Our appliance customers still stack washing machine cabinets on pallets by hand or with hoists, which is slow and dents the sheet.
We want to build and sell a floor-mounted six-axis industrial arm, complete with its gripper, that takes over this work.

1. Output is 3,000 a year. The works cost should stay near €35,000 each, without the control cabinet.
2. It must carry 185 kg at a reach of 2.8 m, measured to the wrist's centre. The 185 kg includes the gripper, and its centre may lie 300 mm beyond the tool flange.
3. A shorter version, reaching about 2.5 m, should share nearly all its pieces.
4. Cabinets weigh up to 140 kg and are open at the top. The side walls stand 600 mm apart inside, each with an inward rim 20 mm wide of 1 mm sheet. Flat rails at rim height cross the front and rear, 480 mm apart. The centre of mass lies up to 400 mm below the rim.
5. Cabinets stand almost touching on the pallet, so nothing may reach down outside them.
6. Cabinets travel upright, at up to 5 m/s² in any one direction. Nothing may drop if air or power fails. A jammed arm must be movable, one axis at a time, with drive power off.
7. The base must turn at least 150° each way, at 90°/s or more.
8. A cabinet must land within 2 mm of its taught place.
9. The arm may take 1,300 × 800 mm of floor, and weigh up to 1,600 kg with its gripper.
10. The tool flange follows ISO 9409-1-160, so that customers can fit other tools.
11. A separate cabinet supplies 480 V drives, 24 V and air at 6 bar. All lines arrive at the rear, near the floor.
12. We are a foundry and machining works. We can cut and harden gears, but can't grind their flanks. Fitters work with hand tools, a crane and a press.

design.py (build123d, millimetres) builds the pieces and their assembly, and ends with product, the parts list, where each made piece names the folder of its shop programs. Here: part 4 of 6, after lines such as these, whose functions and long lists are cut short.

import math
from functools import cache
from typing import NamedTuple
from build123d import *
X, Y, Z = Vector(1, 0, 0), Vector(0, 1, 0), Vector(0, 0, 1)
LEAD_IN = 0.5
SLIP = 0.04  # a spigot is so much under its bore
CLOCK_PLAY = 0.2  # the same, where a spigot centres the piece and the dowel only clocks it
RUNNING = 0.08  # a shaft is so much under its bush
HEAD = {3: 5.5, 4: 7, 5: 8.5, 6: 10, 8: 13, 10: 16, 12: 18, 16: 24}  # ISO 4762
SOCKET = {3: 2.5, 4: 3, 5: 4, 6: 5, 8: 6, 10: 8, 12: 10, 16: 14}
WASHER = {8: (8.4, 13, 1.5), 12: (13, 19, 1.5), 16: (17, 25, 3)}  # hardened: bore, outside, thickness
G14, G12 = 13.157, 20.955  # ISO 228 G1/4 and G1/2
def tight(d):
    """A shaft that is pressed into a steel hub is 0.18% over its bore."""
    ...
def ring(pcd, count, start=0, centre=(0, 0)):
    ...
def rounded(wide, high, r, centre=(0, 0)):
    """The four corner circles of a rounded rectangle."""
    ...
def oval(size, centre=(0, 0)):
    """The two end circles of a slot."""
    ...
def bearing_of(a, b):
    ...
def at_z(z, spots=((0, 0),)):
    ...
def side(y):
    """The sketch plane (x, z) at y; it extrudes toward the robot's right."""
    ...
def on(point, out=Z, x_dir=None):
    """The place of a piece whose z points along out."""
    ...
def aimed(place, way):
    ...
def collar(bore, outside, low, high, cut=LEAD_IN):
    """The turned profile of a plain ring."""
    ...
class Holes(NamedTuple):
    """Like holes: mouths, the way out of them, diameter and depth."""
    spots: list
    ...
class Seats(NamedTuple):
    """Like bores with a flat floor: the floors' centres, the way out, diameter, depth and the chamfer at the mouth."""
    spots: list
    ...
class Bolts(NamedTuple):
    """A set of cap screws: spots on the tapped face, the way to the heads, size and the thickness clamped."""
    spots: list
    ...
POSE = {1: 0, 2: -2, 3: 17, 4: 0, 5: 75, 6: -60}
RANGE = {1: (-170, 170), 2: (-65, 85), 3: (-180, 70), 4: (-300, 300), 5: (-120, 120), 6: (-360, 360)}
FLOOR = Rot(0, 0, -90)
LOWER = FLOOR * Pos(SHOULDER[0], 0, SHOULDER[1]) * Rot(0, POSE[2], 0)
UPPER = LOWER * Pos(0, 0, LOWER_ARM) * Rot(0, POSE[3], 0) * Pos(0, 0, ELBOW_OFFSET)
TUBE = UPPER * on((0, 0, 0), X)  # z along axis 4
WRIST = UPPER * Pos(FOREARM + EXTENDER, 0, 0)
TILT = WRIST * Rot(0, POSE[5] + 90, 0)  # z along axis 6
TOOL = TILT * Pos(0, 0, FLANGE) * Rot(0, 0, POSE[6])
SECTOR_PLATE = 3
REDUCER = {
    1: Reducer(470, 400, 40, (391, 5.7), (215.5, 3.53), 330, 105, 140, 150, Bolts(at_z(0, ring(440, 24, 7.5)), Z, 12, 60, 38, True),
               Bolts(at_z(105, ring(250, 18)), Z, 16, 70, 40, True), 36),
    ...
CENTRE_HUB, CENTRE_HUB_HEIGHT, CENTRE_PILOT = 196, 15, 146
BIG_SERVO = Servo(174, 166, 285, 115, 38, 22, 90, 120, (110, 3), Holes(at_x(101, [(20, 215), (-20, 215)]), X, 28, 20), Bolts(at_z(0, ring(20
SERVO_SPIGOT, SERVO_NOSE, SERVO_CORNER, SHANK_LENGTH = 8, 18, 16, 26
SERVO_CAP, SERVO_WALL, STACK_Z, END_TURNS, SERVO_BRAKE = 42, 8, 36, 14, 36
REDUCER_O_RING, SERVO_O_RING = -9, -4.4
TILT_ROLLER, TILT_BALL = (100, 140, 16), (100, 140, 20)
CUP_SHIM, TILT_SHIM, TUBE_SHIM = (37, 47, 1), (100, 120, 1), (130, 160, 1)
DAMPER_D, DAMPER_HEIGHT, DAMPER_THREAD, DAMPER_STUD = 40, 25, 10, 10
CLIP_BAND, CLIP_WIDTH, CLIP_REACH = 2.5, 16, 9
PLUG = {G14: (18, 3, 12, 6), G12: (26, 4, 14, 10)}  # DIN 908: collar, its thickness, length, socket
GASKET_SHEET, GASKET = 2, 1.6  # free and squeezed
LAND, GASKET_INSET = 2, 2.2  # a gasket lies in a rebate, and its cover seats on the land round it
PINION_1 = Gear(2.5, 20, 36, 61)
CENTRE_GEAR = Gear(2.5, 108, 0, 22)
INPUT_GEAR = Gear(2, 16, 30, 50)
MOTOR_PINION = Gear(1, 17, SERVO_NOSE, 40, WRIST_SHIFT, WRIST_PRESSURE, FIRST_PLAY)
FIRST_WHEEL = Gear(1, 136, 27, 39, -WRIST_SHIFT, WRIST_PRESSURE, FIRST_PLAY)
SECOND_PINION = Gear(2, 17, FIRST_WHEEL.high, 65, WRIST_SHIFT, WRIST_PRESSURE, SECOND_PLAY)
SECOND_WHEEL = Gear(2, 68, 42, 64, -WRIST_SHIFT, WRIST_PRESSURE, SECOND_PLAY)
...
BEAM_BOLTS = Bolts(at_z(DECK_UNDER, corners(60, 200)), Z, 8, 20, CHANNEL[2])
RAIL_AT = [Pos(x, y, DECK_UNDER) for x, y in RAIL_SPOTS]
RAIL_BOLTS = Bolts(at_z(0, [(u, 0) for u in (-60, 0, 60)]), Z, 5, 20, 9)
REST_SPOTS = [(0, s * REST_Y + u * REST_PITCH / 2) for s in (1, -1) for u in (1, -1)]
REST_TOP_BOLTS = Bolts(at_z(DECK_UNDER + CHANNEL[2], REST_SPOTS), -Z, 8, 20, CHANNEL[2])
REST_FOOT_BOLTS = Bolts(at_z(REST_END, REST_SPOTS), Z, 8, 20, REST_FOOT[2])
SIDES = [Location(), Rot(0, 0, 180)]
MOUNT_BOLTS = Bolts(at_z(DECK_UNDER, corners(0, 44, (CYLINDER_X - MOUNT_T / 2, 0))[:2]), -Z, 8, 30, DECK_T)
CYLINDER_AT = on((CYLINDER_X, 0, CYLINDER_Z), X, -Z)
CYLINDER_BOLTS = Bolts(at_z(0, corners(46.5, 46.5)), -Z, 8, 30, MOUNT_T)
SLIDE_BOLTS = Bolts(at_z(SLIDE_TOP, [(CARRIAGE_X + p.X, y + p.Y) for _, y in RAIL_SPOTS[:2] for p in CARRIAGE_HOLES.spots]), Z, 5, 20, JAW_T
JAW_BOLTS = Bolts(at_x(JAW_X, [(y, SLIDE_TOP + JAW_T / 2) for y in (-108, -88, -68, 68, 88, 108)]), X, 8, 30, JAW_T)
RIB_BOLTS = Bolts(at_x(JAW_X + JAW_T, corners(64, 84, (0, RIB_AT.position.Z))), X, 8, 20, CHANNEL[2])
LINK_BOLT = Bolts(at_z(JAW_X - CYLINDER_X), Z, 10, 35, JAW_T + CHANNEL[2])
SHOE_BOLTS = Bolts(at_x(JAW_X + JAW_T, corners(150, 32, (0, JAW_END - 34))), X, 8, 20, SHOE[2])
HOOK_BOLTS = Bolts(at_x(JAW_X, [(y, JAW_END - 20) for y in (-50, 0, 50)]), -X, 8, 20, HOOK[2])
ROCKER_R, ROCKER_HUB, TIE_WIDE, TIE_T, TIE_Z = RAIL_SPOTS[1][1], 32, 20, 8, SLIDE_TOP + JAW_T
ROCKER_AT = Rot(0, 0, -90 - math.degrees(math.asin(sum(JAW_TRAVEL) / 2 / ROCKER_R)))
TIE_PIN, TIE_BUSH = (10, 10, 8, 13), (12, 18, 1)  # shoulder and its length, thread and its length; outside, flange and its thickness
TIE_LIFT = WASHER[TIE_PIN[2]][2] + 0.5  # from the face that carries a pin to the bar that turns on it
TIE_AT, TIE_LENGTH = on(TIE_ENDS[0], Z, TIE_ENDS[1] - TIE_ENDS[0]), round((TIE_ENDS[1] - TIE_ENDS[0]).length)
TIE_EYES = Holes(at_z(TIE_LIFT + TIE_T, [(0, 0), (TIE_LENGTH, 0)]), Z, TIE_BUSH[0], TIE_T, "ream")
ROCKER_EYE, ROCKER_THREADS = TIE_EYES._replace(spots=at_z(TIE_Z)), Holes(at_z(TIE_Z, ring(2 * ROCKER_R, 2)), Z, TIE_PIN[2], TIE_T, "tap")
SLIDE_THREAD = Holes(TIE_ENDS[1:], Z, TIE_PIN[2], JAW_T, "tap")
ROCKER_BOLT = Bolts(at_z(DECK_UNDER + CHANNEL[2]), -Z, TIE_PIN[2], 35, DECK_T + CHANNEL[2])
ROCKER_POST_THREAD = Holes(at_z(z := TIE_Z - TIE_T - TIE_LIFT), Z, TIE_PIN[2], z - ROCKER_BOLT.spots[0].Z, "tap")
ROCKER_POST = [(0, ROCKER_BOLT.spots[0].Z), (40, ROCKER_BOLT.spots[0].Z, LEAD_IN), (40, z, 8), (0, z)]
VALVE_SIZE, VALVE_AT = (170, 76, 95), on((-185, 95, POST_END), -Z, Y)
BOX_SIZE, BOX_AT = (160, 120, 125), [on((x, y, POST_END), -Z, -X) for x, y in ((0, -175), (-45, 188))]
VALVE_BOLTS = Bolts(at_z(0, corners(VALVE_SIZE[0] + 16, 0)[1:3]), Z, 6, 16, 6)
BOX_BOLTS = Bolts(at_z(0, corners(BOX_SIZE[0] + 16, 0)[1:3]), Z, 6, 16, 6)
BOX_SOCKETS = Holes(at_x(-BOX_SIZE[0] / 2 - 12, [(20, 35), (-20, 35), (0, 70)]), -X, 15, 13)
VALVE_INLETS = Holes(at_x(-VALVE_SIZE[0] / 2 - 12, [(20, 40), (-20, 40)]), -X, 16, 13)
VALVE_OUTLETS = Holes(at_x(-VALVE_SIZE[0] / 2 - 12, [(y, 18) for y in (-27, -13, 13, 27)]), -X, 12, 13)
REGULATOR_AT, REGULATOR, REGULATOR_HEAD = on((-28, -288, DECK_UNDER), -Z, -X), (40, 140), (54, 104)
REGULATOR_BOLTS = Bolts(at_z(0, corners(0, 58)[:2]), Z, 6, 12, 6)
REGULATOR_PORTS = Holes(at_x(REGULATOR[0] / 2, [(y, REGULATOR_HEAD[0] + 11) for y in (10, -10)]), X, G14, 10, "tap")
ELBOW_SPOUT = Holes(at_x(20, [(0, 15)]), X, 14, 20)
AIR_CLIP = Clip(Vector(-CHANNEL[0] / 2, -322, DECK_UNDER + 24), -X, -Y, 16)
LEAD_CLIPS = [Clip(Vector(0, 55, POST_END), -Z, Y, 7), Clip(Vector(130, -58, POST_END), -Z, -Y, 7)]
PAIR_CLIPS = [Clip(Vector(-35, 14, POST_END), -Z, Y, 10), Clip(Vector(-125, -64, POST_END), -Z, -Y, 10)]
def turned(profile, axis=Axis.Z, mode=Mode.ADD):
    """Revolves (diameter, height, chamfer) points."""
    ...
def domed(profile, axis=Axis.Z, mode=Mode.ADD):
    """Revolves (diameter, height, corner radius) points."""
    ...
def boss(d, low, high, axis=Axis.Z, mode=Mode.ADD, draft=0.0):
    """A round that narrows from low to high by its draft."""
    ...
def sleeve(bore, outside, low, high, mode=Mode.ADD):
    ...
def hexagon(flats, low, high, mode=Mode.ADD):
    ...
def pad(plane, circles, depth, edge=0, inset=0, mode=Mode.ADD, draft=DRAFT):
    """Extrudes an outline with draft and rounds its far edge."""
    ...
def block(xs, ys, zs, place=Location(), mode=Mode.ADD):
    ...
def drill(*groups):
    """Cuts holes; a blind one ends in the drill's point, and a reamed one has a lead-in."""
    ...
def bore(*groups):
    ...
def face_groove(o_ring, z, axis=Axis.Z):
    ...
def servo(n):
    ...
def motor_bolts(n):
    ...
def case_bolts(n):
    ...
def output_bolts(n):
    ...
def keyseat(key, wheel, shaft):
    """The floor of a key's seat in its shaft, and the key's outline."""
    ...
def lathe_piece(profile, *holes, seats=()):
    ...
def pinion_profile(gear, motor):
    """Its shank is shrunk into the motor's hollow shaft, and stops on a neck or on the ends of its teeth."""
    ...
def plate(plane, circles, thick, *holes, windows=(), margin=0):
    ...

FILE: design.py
def make_jaw_slide():
    with BuildPart() as slide:
        block((JAW_X - SLIDE_LENGTH, JAW_X), (-JAW_WIDE / 2, JAW_WIDE / 2), (SLIDE_TOP, SLIDE_TOP + JAW_T))
        drill(SLIDE_BOLTS.clear(), JAW_BOLTS.tapped(), SLIDE_THREAD)
    return slide.part


def make_jaw_plate():
    with BuildPart() as jaw:
        block((JAW_X, JAW_X + JAW_T), (-JAW_WIDE / 2, JAW_WIDE / 2), (SLIDE_TOP, JAW_END))
        drill(JAW_BOLTS.clear(), RIB_BOLTS.tapped(JAW_T), LINK_BOLT.placed(CYLINDER_AT).clear(JAW_T), SHOE_BOLTS.tapped(JAW_T), HOOK_BOLTS.tapped(JAW_T))
    return jaw.part


def make_rocker():
    ends, hub = oval((2 * ROCKER_R + TIE_WIDE, TIE_WIDE)), (0, 0, ROCKER_HUB / 2)
    return plate(Plane.XY.offset(TIE_Z - TIE_T), [ends[0], hub, ends[1], hub], TIE_T, ROCKER_EYE, ROCKER_THREADS)


def make_rocker_post():
    return lathe_piece(ROCKER_POST, ROCKER_POST_THREAD)


def make_tie_bar():
    return plate(Plane.XY.offset(TIE_LIFT), [(eye.X, eye.Y, TIE_WIDE / 2) for eye in TIE_EYES.spots], TIE_T, TIE_EYES)


def angle_bar(place, size, length, bolts):
    """Its corner lies on the x axis."""
    long, short, wall = size
    with BuildPart() as piece:
        with BuildSketch(Plane.YZ):
            Polygon((0, 0), (long, 0), (long, wall), (wall, wall), (wall, short), (0, short), align=None)
        extrude(amount=length / 2, both=True)
        drill(bolts.placed(place.inverse()).clear())
    return piece.part


def make_jaw_shoe():
    return angle_bar(SHOE_AT, SHOE, SHOE_WIDE, SHOE_BOLTS)


def make_jaw_hook():
    return angle_bar(HOOK_AT, HOOK, HOOK_WIDE, HOOK_BOLTS)


def make_jaw_sole():
    return plate(side(0), rounded(SHOE_WIDE, SHOE[1], 4, (0, SHOE[1] / 2)), SOLE_T)


def make_jaw_pad():
    return plate(Plane.XY.offset(TOE_TOP - PAD_T), rounded(*PAD_SIZE, 6, (JAW_X + PAD_SIZE[0] / 2, 0)), PAD_T)


def make_rest_foot():
    return plate(Plane.XY.offset(REST_END), rounded(*REST_FOOT[:2], 8, (0, REST_Y)), REST_FOOT[2], REST_FOOT_BOLTS.clear())


def make_rest_pad():
    sole = REST_FOOT[2] + REST_PAD_T
    return plate(Plane.XY.offset(REST_END + REST_FOOT[2]), rounded(*REST_FOOT[:2], 8, (0, REST_Y)), REST_PAD_T, Holes(REST_FOOT_BOLTS.lifted(sole), Z, 16, REST_PAD_T))


# ---------------------------------------------------------------- standard parts
@cache
def make_screw(d, length):
    with BuildPart() as screw:
        turned([(0, -length), (d, -length, d / 20), (d, 0), (HEAD[d], 0), (HEAD[d], d, d / 10), (0, d)])
        hexagon(SOCKET[d], 0.45 * d, d, Mode.SUBTRACT)
    return screw.part


@cache
def make_ring(hole, outside, length):
    """A washer, shim or bush."""
    return lathe_piece(collar(hole, outside, 0, length, 0))


def make_shoulder_screw():
    shoulder, high, thread, length = TIE_PIN
    with BuildPart() as screw:
        turned([(0, -length), (thread, -length, LEAD_IN), (thread, 0), (shoulder, 0), (shoulder, high), (16, high), (16, high + 7, LEAD_IN), (0, high + 7)])
        hexagon(5, high + 2.8, high + 7, Mode.SUBTRACT)
    return screw.part


def make_flanged_bush():
    hole, (outside, flange, thick) = TIE_PIN[0] + SLIP, TIE_BUSH
    return lathe_piece([(hole, -TIE_T), (outside, -TIE_T, 0.3), (outside, 0), (flange, 0), (flange, thick), (hole, thick, LEAD_IN)])


def make_dowel(d, length):
    return lathe_piece([(0, 0), (d, 0, LEAD_IN), (d, length, LEAD_IN), (0, length)])


def make_diamond_pin(d, length):
    """Four flats leave two lands on its free half, so it locates only across the line to the round dowel"""
    shank = d + 0.02  # r6
    with BuildPart() as pin:
        turned([(0, 0), (shank, 0, LEAD_IN), (shank, length / 2), (d, length / 2), (d, length, LEAD_IN), (0, length)])
        for angle in (30, 150, 210, 330):
            block((3 * d / 8, d), (-d, d), (length / 2, length), Rot(0, 0, angle), Mode.SUBTRACT)
    return pin.part


def make_key(key, wheel, seat):
    return plate(*keyseat(key, wheel, seat), key[1])


def make_o_ring(hole, cord):
    with BuildPart() as o_ring:
        Torus((hole + cord) / 2, cord / 2)
    return o_ring.part


def o_ring_groove(spigot, cord, z):
    """Squeezes the cord by a fifth."""
    sleeve(spigot - 1.6 * cord, spigot, z - 0.59 * cord, z + 0.59 * cord, Mode.SUBTRACT)


def make_seal(shaft, outside, wide):
    """The air side lies on z = 0."""
    shape = [(0.2, 0), (1, 0), (1, 1), (0.75, 1), (0.75, 0.3), (0.35, 0.3), (0.35, 0.9), (0.15, 0.9), (0, 0.75), (0, 0.65), (0.2, 0.3)]
    return lathe_piece([(shaft + (outside - shaft) * a, wide * b) for a, b in shape])


def raceway(taper, z):
    return taper.outside - (taper.outside - taper.bore) * (0.44 - 0.3 * z / taper.cup)


def make_cup(taper):
    return lathe_piece([(raceway(taper, 0), 0), (taper.outside, 0, LEAD_IN), (taper.outside, taper.cup), (raceway(taper, taper.cup), taper.cup)])


def make_cone(taper):
    """The inner ring with its rollers."""
    hole, outside, wide, cup, _ = taper
    small_rib, large_rib = hole + (outside - hole) / 4, (hole + outside) / 2
    return lathe_piece([(hole, 0), (small_rib, 0), (small_rib, 2), (raceway(taper, 2) - SLIP, 2), (raceway(taper, cup) - SLIP, cup),
                        (large_rib, (cup + wide) / 2), (large_rib, wide), (hole, wide, LEAD_IN)])


def make_ball_ring(size, outer):
    hole, outside, wide = size
    land, half = (2 * hole + outside) / 3 + (0.2 if outer else -0.4), 0.9 if outer else 1
    race = [(land, 0), (land, wide / 2 - half), (land - 1.2, wide / 2 - half), (land - 1.2, wide / 2 + half), (land, wide / 2 + half), (land, wide)]
    return lathe_piece(race + ([(outside, wide, 0.3), (outside, 0, 0.3)] if outer else [(hole, wide), (hole, 0)]))


def make_roller_ring(outer):
    hole, outside, wide = TILT_ROLLER
    land, seat = (hole + outside) / 2 + 1 + RUNNING * outer, outside if outer else hole
    return lathe_piece([(land, 0), (land, wide / 4), (land + wide / 2, wide / 2), (land, 3 * wide / 4), (land, wide), (seat, wide, 1), (seat, 0, 1)])


def make_disc_spring():
    hole, outside, thick = DISC_SPRING
    return lathe_piece([(hole, 0), (outside, thick), (outside, 2 * thick), (hole, thick)])


def make_spherical_ring(outer):
    hole, outside, wide = EYE_BEARING
    with BuildPart() as race:
        sleeve(hole, outside, -wide / 2, wide / 2)
        Sphere(35 + SLIP * outer, mode=Mode.SUBTRACT if outer else Mode.INTERSECT)
    return race.part


def make_plug(d):
    rim, thick, length, socket = PLUG[d]
    with BuildPart() as plug:
        turned([(0, -length), (d, -length, 1), (d, 0), (rim, 0), (rim, thick, LEAD_IN), (0, thick)])
        hexagon(socket, thick - 7, thick, Mode.SUBTRACT)
    return plug.part


def make_damper():
    return lathe_piece([(0, -DAMPER_STUD), (DAMPER_THREAD, -DAMPER_STUD, LEAD_IN), (DAMPER_THREAD, 0), (DAMPER_D, 0), (DAMPER_D, DAMPER_HEIGHT, 2), (0, DAMPER_HEIGHT)])


def make_tilt_damper():
    return plate(Plane.XY, rounded(*TILT_DAMPER[:2], 1), TILT_DAMPER[2], TILT_DAMPER_THREAD)


def make_clip(d):
    rim, reach = d / 2 + CLIP_BAND, d / 2 + CLIP_REACH
    with BuildPart() as clip:
        with BuildSketch(Plane.XZ):
            Rectangle(reach + 7, CLIP_BAND, align=Align.MIN)
            with Locations((0, rim)):
                Circle(rim)
                Circle(d / 2, mode=Mode.SUBTRACT)
        extrude(amount=CLIP_WIDTH / 2, both=True)
        drill(Holes(at_z(CLIP_BAND, [(reach, 0)]), Z, 6.4, CLIP_BAND))
    return clip.part


def make_standoff():
    with BuildPart() as standoff:
        hexagon(5.5, 0, STANDOFF)
        boss(3, -6, 0)
        boss(3, STANDOFF - 6, STANDOFF, mode=Mode.SUBTRACT)
    return standoff.part


def flanged_box(size, bolts):
    """A bought case that stands on its flange."""
    with BuildPart() as box:
        pad(Plane.XY, [(p.X, p.Y, 1.3 * bolts.d) for p in bolts.spots], bolts.grip, draft=0)
        pad(Plane.XY, rounded(*size[:2], 5), size[2], 3, draft=0)
        drill(bolts.clear())
    return box.part


def make_battery():
    return flanged_box(BATTERY_SIZE, BATTERY_BOLTS)


def stubs(*groups):
    """Sockets and fittings that stand out of a unit."""
    for group in groups:
        for spot in group.spots:
            boss(group.d, -group.depth, 0, Axis(spot, group.out))


def make_junction_box():
    with BuildPart() as box:
        add(flanged_box(BOX_SIZE, BOX_BOLTS))
        pad(Plane.XY.offset(BOX_SIZE[2] - 26), rounded(*BOX_SIZE[:2], 5), 6, inset=-1.5, draft=0)  # rim of the lid
        stubs(BOX_SOCKETS)
    return box.part


def make_valve_terminal():
    long, wide, high = VALVE_SIZE
    with BuildPart() as terminal:
        add(flanged_box((long, wide, 55), VALVE_BOLTS))
        for x in (-60, -20, 20, 60):
            pad(Plane.XY.offset(55), rounded(34, wide - 8, 3, (x, 0)), high - 55, draft=0)
        stubs(VALVE_INLETS, VALVE_OUTLETS)
    return terminal.part


def make_regulator():
    (wide, high), (low, top) = REGULATOR, REGULATOR_HEAD
    with BuildPart() as regulator:
        add(flanged_box((wide - 6, wide - 6, 14), REGULATOR_BOLTS))
        domed([(0, 14), (26, 14), (wide - 4, 30, 20), (wide - 4, top), (24, top + 12), (wide - 4, top + 12), (wide - 6, high, 4), (0, high)])  # bowl, bonnet and knob
        pad(Plane.XY.offset(low), rounded(wide, wide, 2), top - low, draft=0)
        turned([(0, 0), (26, 0), (26, wide / 2 + 10, 1), (22, wide / 2 + 10), (22, wide / 2 + 8), (0, wide / 2 + 8)], Axis((0, 0, top - 14), X))  # gauge
        drill(REGULATOR_PORTS)
    return regulator.part


def make_air_elbow():
    height = ELBOW_SPOUT.spots[0].Z
    with BuildPart() as elbow:
        turned([(0, -8), (G14, -8, 1), (G14, 0), (15, 0), (15, height + 9, 2), (0, height + 9)])
        hexagon(16, 0, 6)
        stubs(ELBOW_SPOUT)
        boss(7, -8, height + 4, mode=Mode.SUBTRACT)
        drill(ELBOW_SPOUT._replace(d=6))
    return elbow.part


def make_swivel_hub():
    (rim, lip), floor = SWIVEL_RIM, SWIVEL_T - TOOL_SEATS[1].depth
    with BuildPart() as hub:
        turned([(0, -6), (TOOL_RECESS - SLIP, -6, 1), (TOOL_RECESS - SLIP, 0), (rim, 0, LEAD_IN), (rim, lip), (SWIVEL_BORE, lip), (SWIVEL_BORE, SWIVEL_T - lip),
                (rim, SWIVEL_T - lip), (rim, SWIVEL_T, LEAD_IN), (TOOL_RECESS, SWIVEL_T, 1), (TOOL_RECESS, floor), (0, floor)])
        stubs(SWIVEL_OUTLETS)
        drill(TOOL_BOLTS.clear(), TOOL_DOWEL_HOLE._replace(out=-Z, d=TOOL_DOWEL_HOLE.d + CLOCK_PLAY), TOOL_DOWEL_HOLE.placed(Pos(0, 0, SWIVEL_T)))
    return hub.part

def make_swivel_housing():
    low, (top, under) = SWIVEL_RIM[1] + RUNNING, SWIVEL_SHELF
    with BuildPart() as housing:
        turned(collar(SWIVEL_BORE, SWIVEL_D, low, SWIVEL_T - low, 1))
        pad(Plane.XY.offset(top), rounded(40, 156, 6, (SWIVEL_CLIP.spot.X + 3, SWIVEL_CLIP.spot.Y + 68)), under - top, draft=0)
        block(*SWIVEL_BOX)
        stubs(SWIVEL_INLETS)
        boss(SWIVEL_BORE + RUNNING, 0, SWIVEL_T, mode=Mode.SUBTRACT)
        block((STAY_X, SWIVEL_D), (-SWIVEL_D, SWIVEL_D), (0, SWIVEL_T), mode=Mode.SUBTRACT)
        drill(*SWIVEL_THREADS)
    return housing.part


def make_power_socket():
    face = Plane.YZ.offset(BASE_REAR - PANEL_T)
    with BuildPart() as socket:
        pad(face, rounded(113, 43, 5, POWER_SOCKET), -POWER_BOLTS.grip, draft=0)
        pad(face, rounded(*POWER_WINDOW, 6, POWER_SOCKET), -30, draft=0)
        pad(face, rounded(*POWER_WINDOW, 6, POWER_SOCKET), SOCKET_BACK, inset=1, draft=0)
        pad(face.offset(-30), rounded(*POWER_WINDOW, 6, POWER_SOCKET), 18, inset=4, mode=Mode.SUBTRACT, draft=0)
        drill(POWER_BOLTS.clear())
    return socket.part


def make_round_socket(passage=0):
    """A panel socket or hose coupling with an M20 x 1.5 neck."""
    with BuildPart() as socket:
        hexagon(27, 0, 6)
        boss(PANEL_PORTS.d, 0, 6, mode=Mode.SUBTRACT)
        turned([(passage, -SOCKET_BACK), (PANEL_PORTS.d, -SOCKET_BACK, 1), (PANEL_PORTS.d, 0), (23, 0), (23, 24, 1), (18, 24), (18, 8), (passage, 8)])
    return socket.part


def make_coupling(passage=0):
    return lathe_piece([(passage, 0), (TUBE_CLIP.d, 0, 1), (TUBE_CLIP.d, COUPLING_LONG, 1), (passage, COUPLING_LONG)])


def make_drain_elbow():
    height = DRAIN_SPOUT.spots[0].Z
    with BuildPart() as elbow:
        turned([(0, -10), (DRAIN.d, -10, 1), (DRAIN.d, 0), (16, 0), (16, height - 12), (21, height - 12), (21, height + 12, 2), (0, height + 12)])
        hexagon(19, 0, 8)
        stubs(DRAIN_SPOUT)
        boss(9, -10, height + 6, mode=Mode.SUBTRACT)
        drill(DRAIN_SPOUT._replace(d=6))
    return elbow.part


def make_gland():
    with BuildPart() as gland:
        turned([(0, -8), (WIRE_PORT.d, -8, 1), (WIRE_PORT.d, 22, 3), (0, 22)])
        hexagon(24, 0, 4)
        hexagon(22, 8, 18)
        boss(BRANCH_CLIP.d, -8, 22, mode=Mode.SUBTRACT)
        boss(14, -8, 10, mode=Mode.SUBTRACT)
    return gland.part


def make_rail():
    long, wide, high = RAIL
    with BuildPart() as rail:
        block((-long / 2, long / 2), (-wide / 2, wide / 2), (0, high))
        for way in (1, -1):
            block((-long / 2, long / 2), (way * (wide / 2 - 2.5), way * wide), (7, 12), mode=Mode.SUBTRACT)
        bore(RAIL_BOLTS.sunk(high))
        drill(RAIL_BOLTS.clear())
    return rail.part


def make_carriage():
    span, half = (-CARRIAGE[0] / 2, CARRIAGE[0] / 2), RAIL[1] / 2 + SLIP
    with BuildPart() as carriage:
        block(span, (-CARRIAGE[1] / 2, CARRIAGE[1] / 2), (4.6, RAIL_HEIGHT))
        block(span, (-half, half), (0, RAIL[2] + SLIP), mode=Mode.SUBTRACT)
        for way in (1, -1):
            block(span, (way * (half - 2.5), way * half), (7 + SLIP, 12 - SLIP))
        drill(CARRIAGE_HOLES)
    return carriage.part


def make_cylinder_body():
    with BuildPart() as body:
        pad(Plane.XY, rounded(CYLINDER_BODY, CYLINDER_BODY, 8), CYLINDER_LENGTH, draft=0)
        boss(CYLINDER_BORE, AIR_PISTON[0] + JAW_TRAVEL[0], AIR_PISTON[1] + JAW_TRAVEL[1], mode=Mode.SUBTRACT)
        boss(CYLINDER_ROD + RUNNING, AIR_PISTON[1], CYLINDER_LENGTH, mode=Mode.SUBTRACT)
        drill(CYLINDER_BOLTS.tapped())
    return body.part


def make_lock_valve():
    wide, high = LOCK_VALVE
    with BuildPart() as valve:
        pad(side(CYLINDER_BODY / 2), rounded(wide, CYLINDER_LENGTH - 4, 3, (0, CYLINDER_LENGTH / 2)), -high, draft=0)
        stubs(CYLINDER_PORTS)
    return valve.part


def make_cylinder_rod():
    return lathe_piece([(0, AIR_PISTON[0]), (CYLINDER_BORE - RUNNING, AIR_PISTON[0]), (CYLINDER_BORE - RUNNING, AIR_PISTON[1]), (CYLINDER_ROD, AIR_PISTON[1]),
                        (CYLINDER_ROD, CYLINDER_ROD_END), (0, CYLINDER_ROD_END)], CYLINDER_ROD_THREAD)


def make_sensor():
    return plate(Plane.XY, rounded(*SENSOR_SIZE[:2], 1), SENSOR_SIZE[2])


# ---------------------------------------------------------------- bought reducers and motors
def make_reducer_case(n):
    """The flanged ring that holds the pins and the races of both main bearings."""
    unit = REDUCER[n]
    grip, top = unit.case_bolts.grip, round(0.85 * unit.output_z)
    with BuildPart() as case:
        turned([(unit.output + RUNNING, -unit.spigot_length), (unit.spigot - SLIP, -unit.spigot_length, 1), (unit.spigot - SLIP, 0), (unit.flange, 0, LEAD_IN),
                (unit.flange, grip, LEAD_IN), (unit.spigot, grip), (unit.spigot, top, 1), (unit.output + RUNNING, top)])
        o_ring_groove(unit.spigot, unit.o_ring[1], REDUCER_O_RING)
        drill(unit.case_bolts.clear())
    return case.part


def make_reducer_carrier(n):
    """The output: two flanges with the cycloidal discs between them, and three cranks with their spur gears."""
    unit = REDUCER[n]
    back, first, second, front = unit.layers
    crank = (unit.output - 10 + unit.sun) / 4
    with BuildPart() as carrier:
        sleeve(unit.bore, unit.output - SLIP, back, first - 1)
        turned(collar(unit.bore, unit.output - SLIP, front, unit.output_z))
        for low, high, throw in ((first, second, 1.5), (second, front, -1.5)):
            turned(collar(unit.bore + 12, unit.output - 4, low, high - 1, 0), Axis((throw, 0, 0), Z))
        for spot in at_z(0, ring(2 * crank, 3)):
            boss(unit.output / 8, back - 2, front + 1, Axis(spot, Z))
            boss(2 * crank - unit.sun - 0.6, -unit.spigot_length, back - 1, Axis(spot, Z))
        face_groove(unit.face_ring, unit.output_z)
        drill(unit.output_bolts.tapped())
    return carrier.part


def make_input_hub():
    unit = REDUCER[1]
    face, sun = -unit.spigot_length - CENTRE_HUB_HEIGHT, -unit.spigot_length - 2
    back, ring_face = unit.layers[0] - SLIP, unit.layers[1] - 1 + SLIP
    return lathe_piece([(126, face - 5), (CENTRE_PILOT - SLIP, face - 5, LEAD_IN), (CENTRE_PILOT - SLIP, face), (CENTRE_HUB, face), (CENTRE_HUB, sun), (unit.sun, sun),
                        (unit.sun, back), (unit.bore - SLIP, back), (unit.bore - SLIP, ring_face), (147, ring_face), (147, ring_face + 3), (126, ring_face + 3)], HUB_THREADS)


def make_input_gear(n):
    if n == 6:
        return lathe_piece([(0, SHAFT_6_TIP - 20), (tight(SHAFT_6_BORE.d), SHAFT_6_TIP - 20, LEAD_IN), (tight(SHAFT_6_BORE.d), SHAFT_6_TIP), (REDUCER[n].sun, SHAFT_6_TIP),
                            (REDUCER[n].sun, SHAFT_6_TIP + 20, LEAD_IN), (0, SHAFT_6_TIP + 20)])
    return lathe_piece(pinion_profile(INPUT_GEAR, BIG_SERVO))


def make_servo_housing(motor):
    screw, flute, half = motor.bolts.spots[0].X, HEAD[motor.bolts.d] / 2 + 3, motor.body / 2
    corner = [(half - 6, screw - flute - 8, 6), (screw, screw, -flute), (screw - flute - 8, half - 6, 6)]
    section = [(*tuple(Vector(x, y).rotate(Axis.Z, 90 * k))[:2], r) for k in range(4) for x, y, r in corner]
    with BuildPart() as housing:
        pad(Plane.XY, rounded(motor.flange, motor.flange, SERVO_CORNER), motor.bolts.grip, draft=0)
        turned([(0, 0), (motor.spigot - SLIP, 0), (motor.spigot - SLIP, -SERVO_SPIGOT, LEAD_IN), (0, -SERVO_SPIGOT)])
        pad(Plane.XY, section, motor.length - SERVO_CAP, inset=1, draft=0)
        pad(Plane.XY.offset(STACK_Z), section, motor.stack, draft=0)
        pad(Plane.XY.offset(motor.length - SERVO_CAP), section, SERVO_CAP, 4, draft=0)
        stubs(motor.sockets)
        if motor.sockets.out.Z:
            pad(Plane.YZ.offset(half - 3), rounded(56, 24, 4, (0, motor.sockets.spots[0].Z + 30)), 28, 3, draft=0)
        o_ring_groove(motor.spigot, motor.o_ring[1], SERVO_O_RING)
        boss(motor.shaft + RUNNING, -SERVO_SPIGOT, motor.brake_z, mode=Mode.SUBTRACT)
        boss(motor.stator, STACK_Z - END_TURNS - 2, motor.brake_z - SERVO_WALL, mode=Mode.SUBTRACT)
        boss(motor.stator - 10, motor.brake_z, motor.length - SERVO_WALL, mode=Mode.SUBTRACT)
        drill(motor.bolts.clear(), motor.port)
    return housing.part


def make_stator(hole, outside, stack, turns):
    """The stack with its end turns."""
    with BuildPart() as stator:
        sleeve(hole, outside, 0, stack)
        turned(collar(hole + 6, outside - 10, -turns, stack + turns, 3))
    return stator.part


def make_servo_stator(motor):
    return make_stator(motor.rotor + 1.5, motor.stator, motor.stack, END_TURNS)


def make_servo_brake(motor):
    return make_ring(motor.shaft + 0.5, motor.stator - 10, SERVO_BRAKE)


def make_servo_resolver(motor):
    return make_ring(motor.shaft + 1, motor.shaft + 34, RESOLVER_6[2])


def make_servo_rotor(motor):
    return lathe_piece([(0, SHANK_LENGTH + 2 - SERVO_NOSE), (motor.shank, SHANK_LENGTH + 2 - SERVO_NOSE), (motor.shank, -SERVO_NOSE, LEAD_IN), (motor.shaft, -SERVO_NOSE),
                        (motor.shaft, STACK_Z), (motor.rotor, STACK_Z), (motor.rotor, STACK_Z + motor.stack), (motor.shaft, STACK_Z + motor.stack),
                        (motor.shaft, motor.length - 2 * SERVO_WALL), (0, motor.length - 2 * SERVO_WALL)])


def make_brake_6():
    return lathe_piece([(24, SHIELD_BACK), (BRAKE_6[1], SHIELD_BACK), (BRAKE_6[1], RESOLVER_Z), (24, RESOLVER_Z), (24, SHIELD_BACK - 20), (62, SHIELD_BACK - 20),
                        (62, SHIELD_BACK - 5), (24, SHIELD_BACK - 5)], BRAKE_BOLTS.clear(), RESOLVER_BOLTS.tapped())


def make_resolver_6():
    with BuildPart() as resolver:
        pad(Plane.XY.offset(RESOLVER_Z), [(p.X, p.Y, 5) for p in RESOLVER_BOLTS.spots], -RESOLVER_BOLTS.grip, draft=0)
        boss(RESOLVER_6[1], RESOLVER_Z, RESOLVER_Z - RESOLVER_6[2])
        boss(RESOLVER_ROTOR + 1, RESOLVER_Z, RESOLVER_Z - RESOLVER_6[2], mode=Mode.SUBTRACT)
        drill(RESOLVER_BOLTS.clear())
    return resolver.part


# ---------------------------------------------------------------- where each copy stands, body by body
HERE, OVER = Location(), Rot(180, 0, 0)


def train(frame, turn, wheel, *stages):
    """The places of a gear train's shafts, each turned so that its teeth fall into the gaps of the one before."""
    places, last = [], (0, 0)
    for (u, v), pinion, onward in stages:
        line = bearing_of(last, (u, -v))
        turn = line + 180 - (180 - (line - turn) * wheel.teeth) / pinion.teeth
        places.append(frame * Pos(u, -v) * Rot(0, 0, turn))
        last, wheel = (u, -v), onward
    return places


def seated(features, lift=0):
    return [on(spot + features.out * lift, features.out) for spot in features.spots]


def doweled(holes):
    """A round dowel and a diamond pin set a cover to its gear case."""
    first, second = (place.position for place in seated(holes, -holes.depth))
    return {"Cover dowel": [on(first, holes.out)], "Diamond pin": [on(second, holes.out, first - second)]}


def grooved(o_ring, z, way=1):
    """The place of an O-ring that is squeezed against the face at z."""
    return Pos(0, 0, z - 0.4 * o_ring[1] * way)


def motor_screw(n):
    return f"Axis {n} motor screw" if n in ALLOY_SCREWS else f"{'Large' if n < 4 else 'Small'} motor screw"


def motor_parts(n):
    size, motor, place = "Large" if n < 4 else "Small", servo(n), MOTOR_AT[n]
    return {f"{size} motor housing": [place], f"{size} motor stator": [place * Pos(0, 0, STACK_Z)], f"{size} motor brake": [place * Pos(0, 0, motor.brake_z)],
            f"{size} motor resolver": [place * Pos(0, 0, motor.length - SERVO_WALL - RESOLVER_6[2])], f"{size} motor O-ring": [place * Pos(0, 0, SERVO_O_RING)],
            motor_screw(n): [motor_bolts(n)], f"{size} motor plug": seated(motor.port.placed(place))}


def case_parts(n):
    return {f"Axis {n} reducer case": [REDUCER_AT[n]], f"Axis {n} O-ring": [REDUCER_AT[n] * Pos(0, 0, REDUCER_O_RING)],
            f"Axis {n} case screw": [case_bolts(n)], f"Axis {n} case washer": seated(case_bolts(n), case_bolts(n).grip)}


def carrier_parts(n):
    washers = {f"Axis {n} output washer": seated(output_bolts(n), output_bolts(n).grip)} if output_bolts(n).washers else {}
    return {f"Axis {n} reducer carrier": [OUTPUT_AT[n]], f"Axis {n} output O-ring": [OUTPUT_AT[n] * grooved(REDUCER[n].face_ring, REDUCER[n].output_z)],
            f"Axis {n} output screw": [output_bolts(n)], **washers}


def clipped(name, *clips):
    return {name: [clip.place for clip in clips], f"{name} screw": [clip.bolts for clip in clips]}


def tilt_bearings(race):
    return {f"{kind} bearing {race} ring": [place * Pos(0, 0, TILT_BEARING_Y)] for kind, place in zip(("Crossed roller", "Support"), CHEEK_AT)}


def pinned(threads):
    return {"Shoulder washer": seated(threads), "Shoulder screw": seated(threads, WASHER[threads.d][2])}


def washered(name, bolts):
    return {f"{name} screw": [bolts], f"{name} washer": seated(bolts, bolts.grip)}


def spur_bodies(n, second, first, pinion):
    cones = [Pos(0, 0, INNER_CUP), Pos(0, 0, OUTER_CUP) * OVER]
    return {f"second shaft {n}": (second, {"Second shaft": [HERE], "Second key": [HERE], "Second wheel": [HERE], "Small cone": cones}),
            f"first shaft {n}": (first, {"First shaft": [HERE], "First key": [HERE], "First wheel": [HERE], "Small cone": cones}),
            f"rotor {n}": (pinion, {"Small motor rotor": [OVER], "Motor pinion": [HERE]})}


TRAIN_1 = train(FLOOR * on((0, 0, MOTOR_1_Z), -Z), 0, CENTRE_GEAR, (MOTOR_1, PINION_1, None))
TRAIN_4 = train(UPPER * on((MOTOR_4_X, 0, 0), -X), 0, WHEEL_4,
                (SHAFT_4B, THIRD_PINION, SECOND_WHEEL), (SHAFT_4A, SECOND_PINION, FIRST_WHEEL), (MOTOR_4, MOTOR_PINION, None))
TRAIN_5 = train(WRIST * on((0, MOTOR_5_Y, 0), Y), POSE[5] + 90, WHEEL_5, (IDLER_SPOT, IDLER, IDLER),
                (SHAFT_5B, THIRD_PINION, SECOND_WHEEL), (SHAFT_5A, SECOND_PINION, FIRST_WHEEL), (MOTOR_5, MOTOR_PINION, None))
JAW = {"Jaw slide": [HERE], "Jaw plate": [HERE], "Jaw rib": [RIB_AT], "Jaw shoe": [SHOE_AT], "Jaw sole": [SHOE_AT], "Jaw pad": [HERE], "Jaw link": [CYLINDER_AT], "Cylinder rod": [CYLINDER_AT],
       "Carriage": [Pos(CARRIAGE_X, y, DECK_UNDER) for _, y in RAIL_SPOTS[:2]], "Slide screw": [SLIDE_BOLTS], "Jaw screw": [JAW_BOLTS], "Rib screw": [RIB_BOLTS],
       "Link screw": [LINK_BOLT.placed(CYLINDER_AT)], "Shoe screw": [SHOE_BOLTS], "Jaw hook": [HOOK_AT], "Hook screw": [HOOK_BOLTS], **pinned(SLIDE_THREAD)}
BODIES = {
    "base": (FLOOR, {
        "Base": [HERE], **carrier_parts(1), "Cable tube": [HERE], "Cable tube screw": [CABLE_TUBE_BOLTS], "Stop pin": [Pos(STOP_PIN)], "Stop pin screw": [STOP_BOLT],
        "Cable tube O-ring": [Pos(0, 0, TUBE_RING_Z)], "Drain elbow": [on(DRAIN.spots[0], DRAIN.out, -X)], "Earth screw": [EARTH_BOLT],
        "Base hatch": [HERE], "Hatch screw": [HATCH_BOLTS], "Connector panel": [HERE], "Panel screw": [PANEL_BOLTS], "Power socket": [HERE], "Socket screw": [POWER_BOLTS],
        "Signal socket": seated(PANEL_PORTS)[:2], "Air inlet": seated(PANEL_PORTS)[2:3], "Drain coupling": seated(PANEL_PORTS)[3:],
        "Base bottom": [HERE], "Bottom screw": [BOTTOM_BOLTS], **clipped("Base clip", BASE_CLIP), **clipped("Small clip", DRAIN_CLIP)}),
    "frame": (FLOOR, {
        "Frame": [HERE], **case_parts(1), **case_parts(2), **{name: motor_parts(1)[name] + places for name, places in motor_parts(2).items()},
        "Deck seal": seated(DECK_SEAL_SEAT), "Large oil plug": seated(FRAME_PLUGS[0]) + seated(FRAME_PLUGS[1]),
        "Measurement board": [BOARD_AT["measurement"]], "Brake release board": [BOARD_AT["brake"]], "Standoff": seated(STANDOFF_HOLES), "Board screw": [BOARD_BOLTS],
        "Battery": [BATTERY_AT], "Battery screw": [BATTERY_BOLTS.placed(BATTERY_AT)], "Board cover": [HERE], "Board cover screw": [BAY_BOLTS],
        "Bay gasket": [HERE], "Button boot": seated(BUTTON_HOLES), "Bay grommet": [on(BAY_PORT, X)],
        "Arch strap": [HERE], "Strap screw": [STRAP_BOLTS], "Shoulder bracket": [SHOULDER_BRACKET.place], "Bracket screw": [SHOULDER_BRACKET.bolts],
        "Pivot bracket": PIVOT_AT, "Pivot bush": [place * Pos(0, 0, -PIVOT_BUSH[2] / 2) for place in PIVOT_AT], "Pivot screw": [PIVOT_BOLTS]}),
    "centre gear": (FLOOR, {"Centre gear": [CENTRE_GEAR_AT], "Axis 1 input hub": [REDUCER_AT[1]], "Centre gear screw": [CENTRE_GEAR_BOLTS.placed(CENTRE_GEAR_AT)]}),
    "rotor 1": (TRAIN_1[0], {"Large motor rotor": [OVER], "Axis 1 pinion": [HERE]}),
    "rotor 2": (FLOOR * MOTOR_AT[2], {"Large motor rotor": [HERE], "Axis 2 input gear": [OVER]}),
    "lower arm": (LOWER, {
        "Lower arm": [HERE], **carrier_parts(2), **carrier_parts(3), "Damper": [place for holes in DAMPER_HOLES for place in seated(holes)],
        "Sector washer": [OUTPUT_AT[3] * Pos(0, 0, REDUCER[3].output_z + REDUCER[3].output_bolts.grip - SECTOR_PLATE) * Rot(0, 0, 120 * k) for k in range(3)],
        "Eye pin": [PIN_AT], "Eye spacer": [PIN_AT], "Eye bearing inner ring": [PIN_AT], "Eye pin screw": [PIN_BOLTS.placed(PIN_AT)], **clipped("Large clip", *ARM_CLIPS)}),
    "balancer": (BALANCER, {
        "Balancer housing": [HERE], "Rod guide": [HERE], "Rod bush": [Pos(0, 0, GUIDE_END), Pos(0, 0, GUIDE_TOP) * OVER], "Guide screw": [GUIDE_BOLTS],
        **{f"{name.title()} spring": [Pos(0, 0, SPRING_SEAT) * OVER] for name in SPRINGS}, "Balancer gasket": [HERE], "Balancer end plate": [HERE],
        "End plate screw": [END_BOLTS], "Balancer cap": [HERE], "Balancer cap screw": [END_CAP_BOLTS]}),
    "balancer rod": (ROD, {
        "Piston rod": [HERE], "Piston": [HERE], "Piston screw": [PISTON_BOLTS], "Rod eye": [HERE], "Eye bearing outer ring": [on((0, 0, 0), -Y)],
        "Eye ring": [on((0, 0, 0), -Y)], "Eye seal": [on(way * EYE_WIDE / 2, -way) for way in (Y, -Y)]}),

    "arm housing": (UPPER, {
        "Arm housing": [HERE], **case_parts(3), **motor_parts(3), **motor_parts(4), "Front cup": seated(FRONT_CUP_SEAT), "Rear cup": seated(REAR_CUP_SEAT),
        "Small cup": [*seated(CASE_CUP_SEATS), SLEEVE_AT[0], *seated(LID_CUP_SEATS, CUP_SHIM[2]), SLEEVE_AT[1] * Pos(0, 0, CUP_SHIM[2])],
        "Cup shim": [*seated(LID_CUP_SEATS), SLEEVE_AT[1]], "Eccentric sleeve": SLEEVE_AT,
        "Index pin": [place for hole in (CASE_INDEX_HOLE, LID_INDEX_HOLE) for place in seated(hole, -hole.depth)],
        "Front seal": [on((HOUSING_FRONT, 0, 0), -X)], "Rear seal": seated(LID_SEAL_SEAT),
        "Gear case gasket": [HERE], "Gear case lid": [HERE], "Lid screw": [LID_BOLTS], **doweled(CASE_DOWEL_HOLES), "Cable cap": [HERE],
        "Cable cap screw": [CAP_BOLTS], "Oil plug": seated(LID_PLUGS) + seated(ELBOW_PLUGS), "Elbow bracket": [ELBOW_BRACKET.place], "Side bracket": [SIDE_BRACKET.place],
        "Top bracket": [TOP_BRACKET.place], "Bracket screw": [angle.bolts for angle in (ELBOW_BRACKET, SIDE_BRACKET, TOP_BRACKET)], **clipped("Ridge clip", *RIDGE_CLIPS)}),
    "rotor 3": (UPPER * MOTOR_AT[3], {"Large motor rotor": [HERE], "Axis 3 input gear": [OVER]}),
    **spur_bodies(4, *TRAIN_4),
    "forearm": (WRIST, {
        **{name: [TUBE_IN_WRIST] for name in ("Forearm tube", "Extender", "Preload sleeve", "Axis 4 wheel")},
        "Front cone": [TUBE_IN_WRIST * Pos(0, 0, FRONT_CUP_X)], "Rear cone": [TUBE_IN_WRIST * Pos(0, 0, REAR_CUP_X) * OVER],
        "Axis 4 O-ring": [TUBE_IN_WRIST * grooved(WHEEL_4_RING, TUBE_REAR)], "Tube shim": [TUBE_IN_WRIST * Pos(0, 0, TUBE_WHEEL.high)],
        "Axis 4 wheel screw": [WHEEL_4_BOLTS.placed(TUBE_IN_WRIST)], "Wheel dowel": seated(SHANK_DOWEL_HOLES.placed(TUBE_IN_WRIST), -12),
        **washered("Extender", TUBE_BOLTS.placed(TUBE_IN_WRIST)), **washered("Wrist", WRIST_BOLTS.placed(TUBE_IN_WRIST)),
        "Joint dowel": seated(TUBE_DOWEL_HOLE.placed(TUBE_IN_WRIST), -14) + seated(FORK_JOINT_DOWEL_HOLE, -14), "Wrist fork": [HERE], **motor_parts(5),
        **tilt_bearings("outer"), "Tilt seal": seated(FORK_BORES[0]), "Bearing retainer": CHEEK_AT[:1], "Retainer screw": [RETAINER_BOLTS.placed(CHEEK_AT[0])],
        "Small cup": seated(FORK_CUP_SEATS) + seated(COVER_CUP_SEATS, CUP_SHIM[2]), "Cup shim": seated(COVER_CUP_SEATS), "Idler axle": [AXLE_AT],
        "Axle screw": [AXLE_BOLT.placed(AXLE_AT)],
        "Small cone": [AXLE_AT * Pos(0, 0, IDLER_CUPS[0]) * OVER, AXLE_AT * Pos(0, 0, IDLER_CUPS[1])], "Shim": [AXLE_AT * Pos(0, 0, z) for z in (IDLER.low - SHIM[2], IDLER.high)],
        "Wrist gasket": [HERE, OVER], "Wrist gear cover": [HERE], "Wrist cable cover": [HERE], "Gear cover screw": [GEAR_COVER_BOLTS], "Cable cover screw": [CABLE_COVER_BOLTS],
        **doweled(FORK_DOWEL_HOLES), "Oil plug": seated(WRIST_PLUGS), "Tilt damper": TILT_DAMPER_AT, "Tilt damper screw": [TILT_DAMPER_BOLTS],
        "Wrist bracket": [WRIST_BRACKET.place], "Bracket screw": [WRIST_BRACKET.bolts], **clipped("Small clip", BRANCH_CLIP), "Hose mast": [HERE], "Mast screw": [MAST_BOLTS],
        "Mast spacer": seated(MAST_BOLTS), **clipped("Hose clip", COVER_CLIP, MAST_CLIP, LOOP_CLIP),
        **clipped("Forearm clip", *(clip.placed(TUBE_IN_WRIST) for clip in (TUBE_CLIP, *NECK_CLIPS))),
        "Tool socket": [TUBE_IN_WRIST * COUPLING_AT[0]], "Hose union": [TUBE_IN_WRIST * COUPLING_AT[1]]}),
    "idler": (TRAIN_5[0], {"Idler": [HERE], "Small cup": [Pos(0, 0, IDLER_CUPS[0]) * OVER, Pos(0, 0, IDLER_CUPS[1])]}),
    **spur_bodies(5, *TRAIN_5[1:]),
    "tilt": (TILT, {
        "Tilt body": [HERE], **case_parts(6), "Axis 5 wheel": CHEEK_AT[:1], "Axis 5 wheel screw": [WHEEL_5_BOLTS.placed(CHEEK_AT[0])], "Joint dowel": seated(CHEEK_DOWEL_HOLES, -12),
        "Tilt journal": CHEEK_AT[1:], "Journal screw": [JOURNAL_BOLTS.placed(CHEEK_AT[1])], **tilt_bearings("inner"), "Seal sleeve": CHEEK_AT[:1],
        "Axis 5 O-ring": [CHEEK_AT[0] * grooved(WHEEL_5_RING, TILT_CHEEK)], "Tilt shim": [CHEEK_AT[0] * Pos(0, 0, ROLLER_BACK)],
        "Swivel housing": [SWIVEL_AT], "Swivel stay": [HERE], "Stay screw": STAY_BOLTS, **clipped("Hose clip", SWIVEL_CLIP.placed(SWIVEL_AT)),
        "Disc spring": [Pos(0, 0, DISC_SPRING_Z)], "Axis 6 stator": [Pos(0, 0, STATOR_6_Z)], "Ball bearing outer ring": [Pos(0, 0, FRONT_BALL_Z), Pos(0, 0, REAR_BALL_Z)],
        "Rotor seal": [Pos(0, 0, FRONT_BALL_Z + BALL_BEARING[2] + 1)], "End shield": [HERE], "Axis 6 brake": [HERE], "Brake screw": [BRAKE_BOLTS], "Axis 6 resolver": [HERE],
        "Shield screw": [SHIELD_BOLTS], "Shield dowel": seated(SHIELD_DOWEL_HOLE, -SHIELD_DOWEL_HOLE.depth),
        "Resolver screw": [RESOLVER_BOLTS], "Motor cap": [HERE], "Motor cap screw": [TILT_CAP_BOLTS], "Oil plug": seated(TILT_PLUG), "Cable gland": seated(WIRE_PORT)}),
    "rotor 6": (TILT, {
        "Rotor shaft": [HERE], "Axis 6 magnet rotor": [Pos(0, 0, STATOR_6_Z)], "Ball bearing inner ring": [Pos(0, 0, FRONT_BALL_Z), Pos(0, 0, REAR_BALL_Z)],
        "Axis 6 input gear": [HERE], "Axis 6 brake disc": [Pos(0, 0, SHIELD_BACK - 19.8)], "Axis 6 resolver rotor": [Pos(0, 0, RESOLVER_Z - RESOLVER_6[2])]}),
    "tool": (TOOL, {
        "Tool disc": [HERE], **carrier_parts(6), "Swivel hub": [HERE], "Centring ring": [Pos(0, 0, SWIVEL_T)],
        "Tool dowel": seated(TOOL_DOWEL_HOLE, -12) + seated(TOOL_DOWEL_HOLE, SWIVEL_T - 12), "Adapter plate": [HERE], "Tool screw": [TOOL_BOLTS],
        "Gripper post": [Pos(spot) for spot in POST_SPOTS], "Post top screw": [POST_TOP_BOLTS], "Gripper deck": [HERE], "Post foot screw": [POST_FOOT_BOLTS],
        "Gripper beam": [BEAM_AT], "Beam screw": [BEAM_BOLTS], "Rest rod": [Pos(spot) for spot in REST_SPOTS], "Rest top screw": [REST_TOP_BOLTS], "Rest foot": SIDES,
        "Rest foot screw": [REST_FOOT_BOLTS], "Rest pad": SIDES, "Rail": RAIL_AT, "Rail screw": [RAIL_BOLTS.placed(place) for place in RAIL_AT], "Cylinder mount": SIDES,
        "Mount screw": [MOUNT_BOLTS.placed(turn) for turn in SIDES], **{name: [turn * CYLINDER_AT for turn in SIDES] for name in ("Cylinder body", "Lock valve")},
        "Cylinder screw": [CYLINDER_BOLTS.placed(turn * CYLINDER_AT) for turn in SIDES], "Cylinder sensor": [turn * CYLINDER_AT * place for turn, place in zip(SIDES, SENSOR_AT)],
        "Rocker post": [HERE], "Rocker post screw": [ROCKER_BOLT], **pinned(ROCKER_POST_THREAD), **clipped("Lead clip", *LEAD_CLIPS), **clipped("Pair clip", *PAIR_CLIPS),
        "Valve terminal": [VALVE_AT], "Junction box": BOX_AT, "Valve screw": [VALVE_BOLTS.placed(VALVE_AT)],
        "Box screw": [BOX_BOLTS.placed(place) for place in BOX_AT], "Pressure regulator": [REGULATOR_AT], "Regulator screw": [REGULATOR_BOLTS.placed(REGULATOR_AT)],
        "Air elbow": [REGULATOR_AT * on(spot, X, -Z) for spot in REGULATOR_PORTS.spots], **clipped("Air clip", AIR_CLIP)}),
    "front jaw": (TOOL * SIDES[0], JAW),
    "rear jaw": (TOOL * SIDES[1], JAW),
    "rocker": (TOOL * ROCKER_AT, {"Rocker": [HERE], "Flanged bush": seated(ROCKER_EYE), **pinned(ROCKER_THREADS)}),
    **{f"{name} tie": (TOOL * turn * TIE_AT, {"Tie bar": [HERE], "Flanged bush": seated(TIE_EYES)}) for name, turn in zip(("front", "rear"), SIDES)},
}


class Copy(NamedTuple):
    name: str
    body: str
    place: Location


COPIES, SCREWS = {}, {}
for body, (frame, members) in BODIES.items():
    for name, places in members.items():
        if isinstance(places[0], Bolts):
            SCREWS[name] = places[0]
            places = [place for bolts in places for place in seated(bolts, bolts.under_head)]
        for place in places:
            COPIES.setdefault(name, []).append(Copy(f"{name}-{len(COPIES[name]) + 1}", body, frame * place))


def pick(name, body=None):
    return [copy for copy in COPIES[name] if body in (None, copy.body)]


def one(name, body=None, k=0):
    return pick(name, body)[k].name


def fitted(name, piece=None):
    piece = piece or make_screw(SCREWS[name].d, SCREWS[name].length)
    return [copy.place * piece for copy in COPIES[name]]


# ---------------------------------------------------------------- joins, joints and the order of assembly
def joined(name, mate, how="press", body=None):
    """Joins each copy to the nearest copy of its mate on the same body."""
    return [[copy.name, min(mates, key=lambda other: (other.place.position - copy.place.position).length).name, how]
            for copy in pick(name, body) if (mates := pick(mate, copy.body))]


def hinge(name, parent, child, place, axis=Z, **more):
    return {"name": name, "type": "hinge", "on": parent, "moves": child, "at": place.position, "axis": aimed(place, axis), **more}


def main_axis(n, parent, child, place, axis):
    return hinge(f"axis {n}", parent, child, place, axis, range=[end - POSE[n] for end in RANGE[n]])


def spindle(child, parent, axis=Z):
    return hinge(child, parent, child, BODIES[child][0], axis)


def meshed(child, pinion, small, drive, wheel, large, carrier=None):
    return {"follows": child, "drive": drive, "ratio": -large.teeth / small.teeth, "between": [one(pinion, child), one(wheel, carrier or drive)]}


def spur_couples(n):
    return [meshed(f"first shaft {n}", "First shaft", SECOND_PINION, f"second shaft {n}", "Second wheel", SECOND_WHEEL),
            meshed(f"rotor {n}", "Motor pinion", MOTOR_PINION, f"first shaft {n}", "First wheel", FIRST_WHEEL)]


def held(*groups, size="H7", position=0.05):
    """Bores that are held to a band of size, and to their places."""
    return [{"at": spot + group.out * group.depth * (0.5 if isinstance(group, Seats) else -0.5), "d": group.d, "size": size, "position": position}
            for group in groups for spot in group.spots]


def cup_seats(*groups, size="h6", **more):
    """Their band lies under the size as drawn, so that it only adds to the grip."""
    return held(*groups, size=size, **more)


def datums(name):
    """Each half of a gear case is measured from its joint face and its two dowel holes, which are cut with its bores."""
    case, fork = Vector(LID_FACE, LAND / 2 - GEAR_CASE[0][2], 0), Vector(FORK_SIDE[0][2] - LAND / 2, FORK_FACE + GASKET, 0)
    halves = {"Arm housing": (case, CASE_DOWEL_HOLES), "Gear case lid": (case, LID_DOWEL_HOLES),
              "Wrist fork": (fork, FORK_DOWEL_HOLES), "Wrist gear cover": (fork, COVER_DOWEL_HOLES)}
    if name not in halves:
        return {}
    face, dowels = halves[name]
    return {"datums": [face, *(hole["at"] for hole in held(dowels))]}


def put(name, way=Z, travel=None, body=None, only=slice(None)):
    """Steps that bring copies in; the way is given in each copy's own frame."""
    ways = {}
    for copy in pick(name, body)[only]:
        ways.setdefault(tuple(round(c, 5) + 0 for c in aimed(copy.place, way)), []).append(copy.name)
    return [{"put": names, "from": way, "travel": travel or SCREWS[name].length + 10} for way, names in ways.items()]


def fit_flange(name, bolts):
    """The washers and screws of a forearm flange come into its neck from the side."""
    return [{"put": [copy.name], "path": [aimed(copy.place, Z * 55), aimed(TUBE, Vector(spot.X, spot.Y))]}
            for part in ("washer", "screw") for copy, spot in zip(pick(f"{name} {part}"), bolts.spots)]


def put_unit(copies, way, travel):
    return [{"put": [copy.name for copy in copies], "from": aimed(copies[0].place, way), "travel": travel}]


def built(name, place, way, travel, *steps):
    """A group that is built aside and then brought in."""
    return [{"group": name, "steps": sum(steps, [])}, {"put": [f"@{name}"], "from": aimed(place, way), "travel": travel}]


FIRST, SECOND, FIRST_TWO, LAST_TWO = slice(0, 1), slice(1, 2), slice(0, 2), slice(2, 4)


def fit_reducer(n, *more):
    parts = [f"Axis {n} reducer case", f"Axis {n} reducer carrier"] + ["Axis 1 input hub"] * (n == 1)
    return (built(f"reducer {n}", pick(parts[0])[0].place, Z, 160, put_unit([pick(part)[0] for part in parts], Z, 10), put(f"Axis {n} O-ring", -Z, 70),
                  put(f"Axis {n} output O-ring", Z, 20), *more)
            + put(f"Axis {n} case washer", Z, 80) + put(f"Axis {n} case screw"))


def fit_output(n):
    return (put(f"Axis {n} output washer", Z, 80) if output_bolts(n).washers else []) + put(f"Axis {n} output screw")


def fit_motor(n, body, pinion):
    size, k = "Large" if n < 4 else "Small", int(n == 2)
    unit = [pick(f"{size} motor {part}", body)[k] for part in ("housing", "stator", "brake", "resolver")] + pick(f"{size} motor rotor", f"rotor {n}")
    group, way_in = built(f"motor {n}", unit[0].place, Z, 220, put_unit(unit, Z, 10), put(f"{size} motor O-ring", -Z, 30, body, slice(k, k + 1)), put(pinion, Z, 40, f"rotor {n}"),
                          put(f"{size} motor plug", Z, 30, body, slice(k, k + 1)))
    if n == 4:  # it comes in from the side, behind the housing's nose
        way_in = {"put": way_in["put"], "path": [aimed(UPPER, X * 45), aimed(UPPER, Y * 200)]}
    return [group, way_in, *put(motor_screw(n), body=body, only=slice(4 * k, 4 * k + 4))]


def fit_spur_shafts(n):
    """Both shafts get their wheels and cones under the press, are meshed on the bench and are lowered together."""
    stages = {stage: f"{stage.lower()} shaft {n}" for stage in ("First", "Second")}
    first, second = (BODIES[body][0] for body in stages.values())
    shafts = [built(body, HERE, (second.position - first.position).normalized(), 80, put(f"{stage} shaft", Z, 10, body), put(f"{stage} key", X, 30, body),
                    put(f"{stage} wheel", -Z, 70, body), put("Small cone", -Z, 20, body)) for stage, body in stages.items()]
    return built(f"spur shafts {n}", first, Z, 130, *shafts)


def fit_jaw(k, body):
    unit = [pick("Cylinder body")[k], pick("Cylinder sensor")[k], pick("Lock valve")[k], *pick("Cylinder rod", body)]
    guides = [step for rail in pick("Rail")[2 * k:2 * k + 2] for step in
              put_unit([rail, min(pick("Carriage", body), key=lambda copy: (copy.place.position - rail.place.position).length)], Z, 60)]
    aside = {copy.name: aimed(copy.place, X * 50) for copy in pick("Carriage", body)}
    screws = [put("Rail screw", only=slice(6 * k + j, 6 * k + 6, 3))[0] for j in range(3)]
    return (guides + [screws[0], {**screws[1], "aside": aside}, screws[2]]
            + built(f"{body} cylinder", TOOL, Z, 60, put("Cylinder mount", Z, 10, only=slice(k, k + 1)), put_unit(unit, Z, 30),
                    put("Cylinder screw", only=slice(4 * k, 4 * k + 4)), put("Jaw link", Z, 30, body))
            + put("Mount screw", only=slice(2 * k, 2 * k + 2)) + put("Jaw slide", X, 150, body) + put("Slide screw", body=body)
            + built(body, BODIES[body][0], X, 100, put("Jaw plate", X, 10, body), put("Jaw shoe", -Y, 20, body), put("Shoe screw", body=body),
                    put("Jaw sole", -Y, 20, body), put("Jaw rib", Z, 20, body), put("Rib screw", body=body),
                    built(f"{body} hook", BODIES[body][0], -X, 40, put("Jaw hook", Z, 10, body), put("Jaw pad", X, 30, body)), put("Hook screw", body=body))
            + put("Jaw screw", body=body) + put("Link screw", body=body))


def fit_linkage():
    def bushed(name, body):
        return built(body, TOOL, Z, 100, put(name, Z, 10, body), put("Flanged bush", Z, 20, body))

    return (put("Shoulder washer", Z, 100, "tool") + bushed("Rocker", "rocker") + put("Shoulder screw", Z, 100, "tool")
            + put("Shoulder washer", Z, 100, only=slice(1, None)) + bushed("Tie bar", "front tie") + bushed("Tie bar", "rear tie") + put("Shoulder screw", Z, 100, only=slice(1, None)))


def both_rings(kind):
    return pick(f"{kind} bearing inner ring") + pick(f"{kind} bearing outer ring")
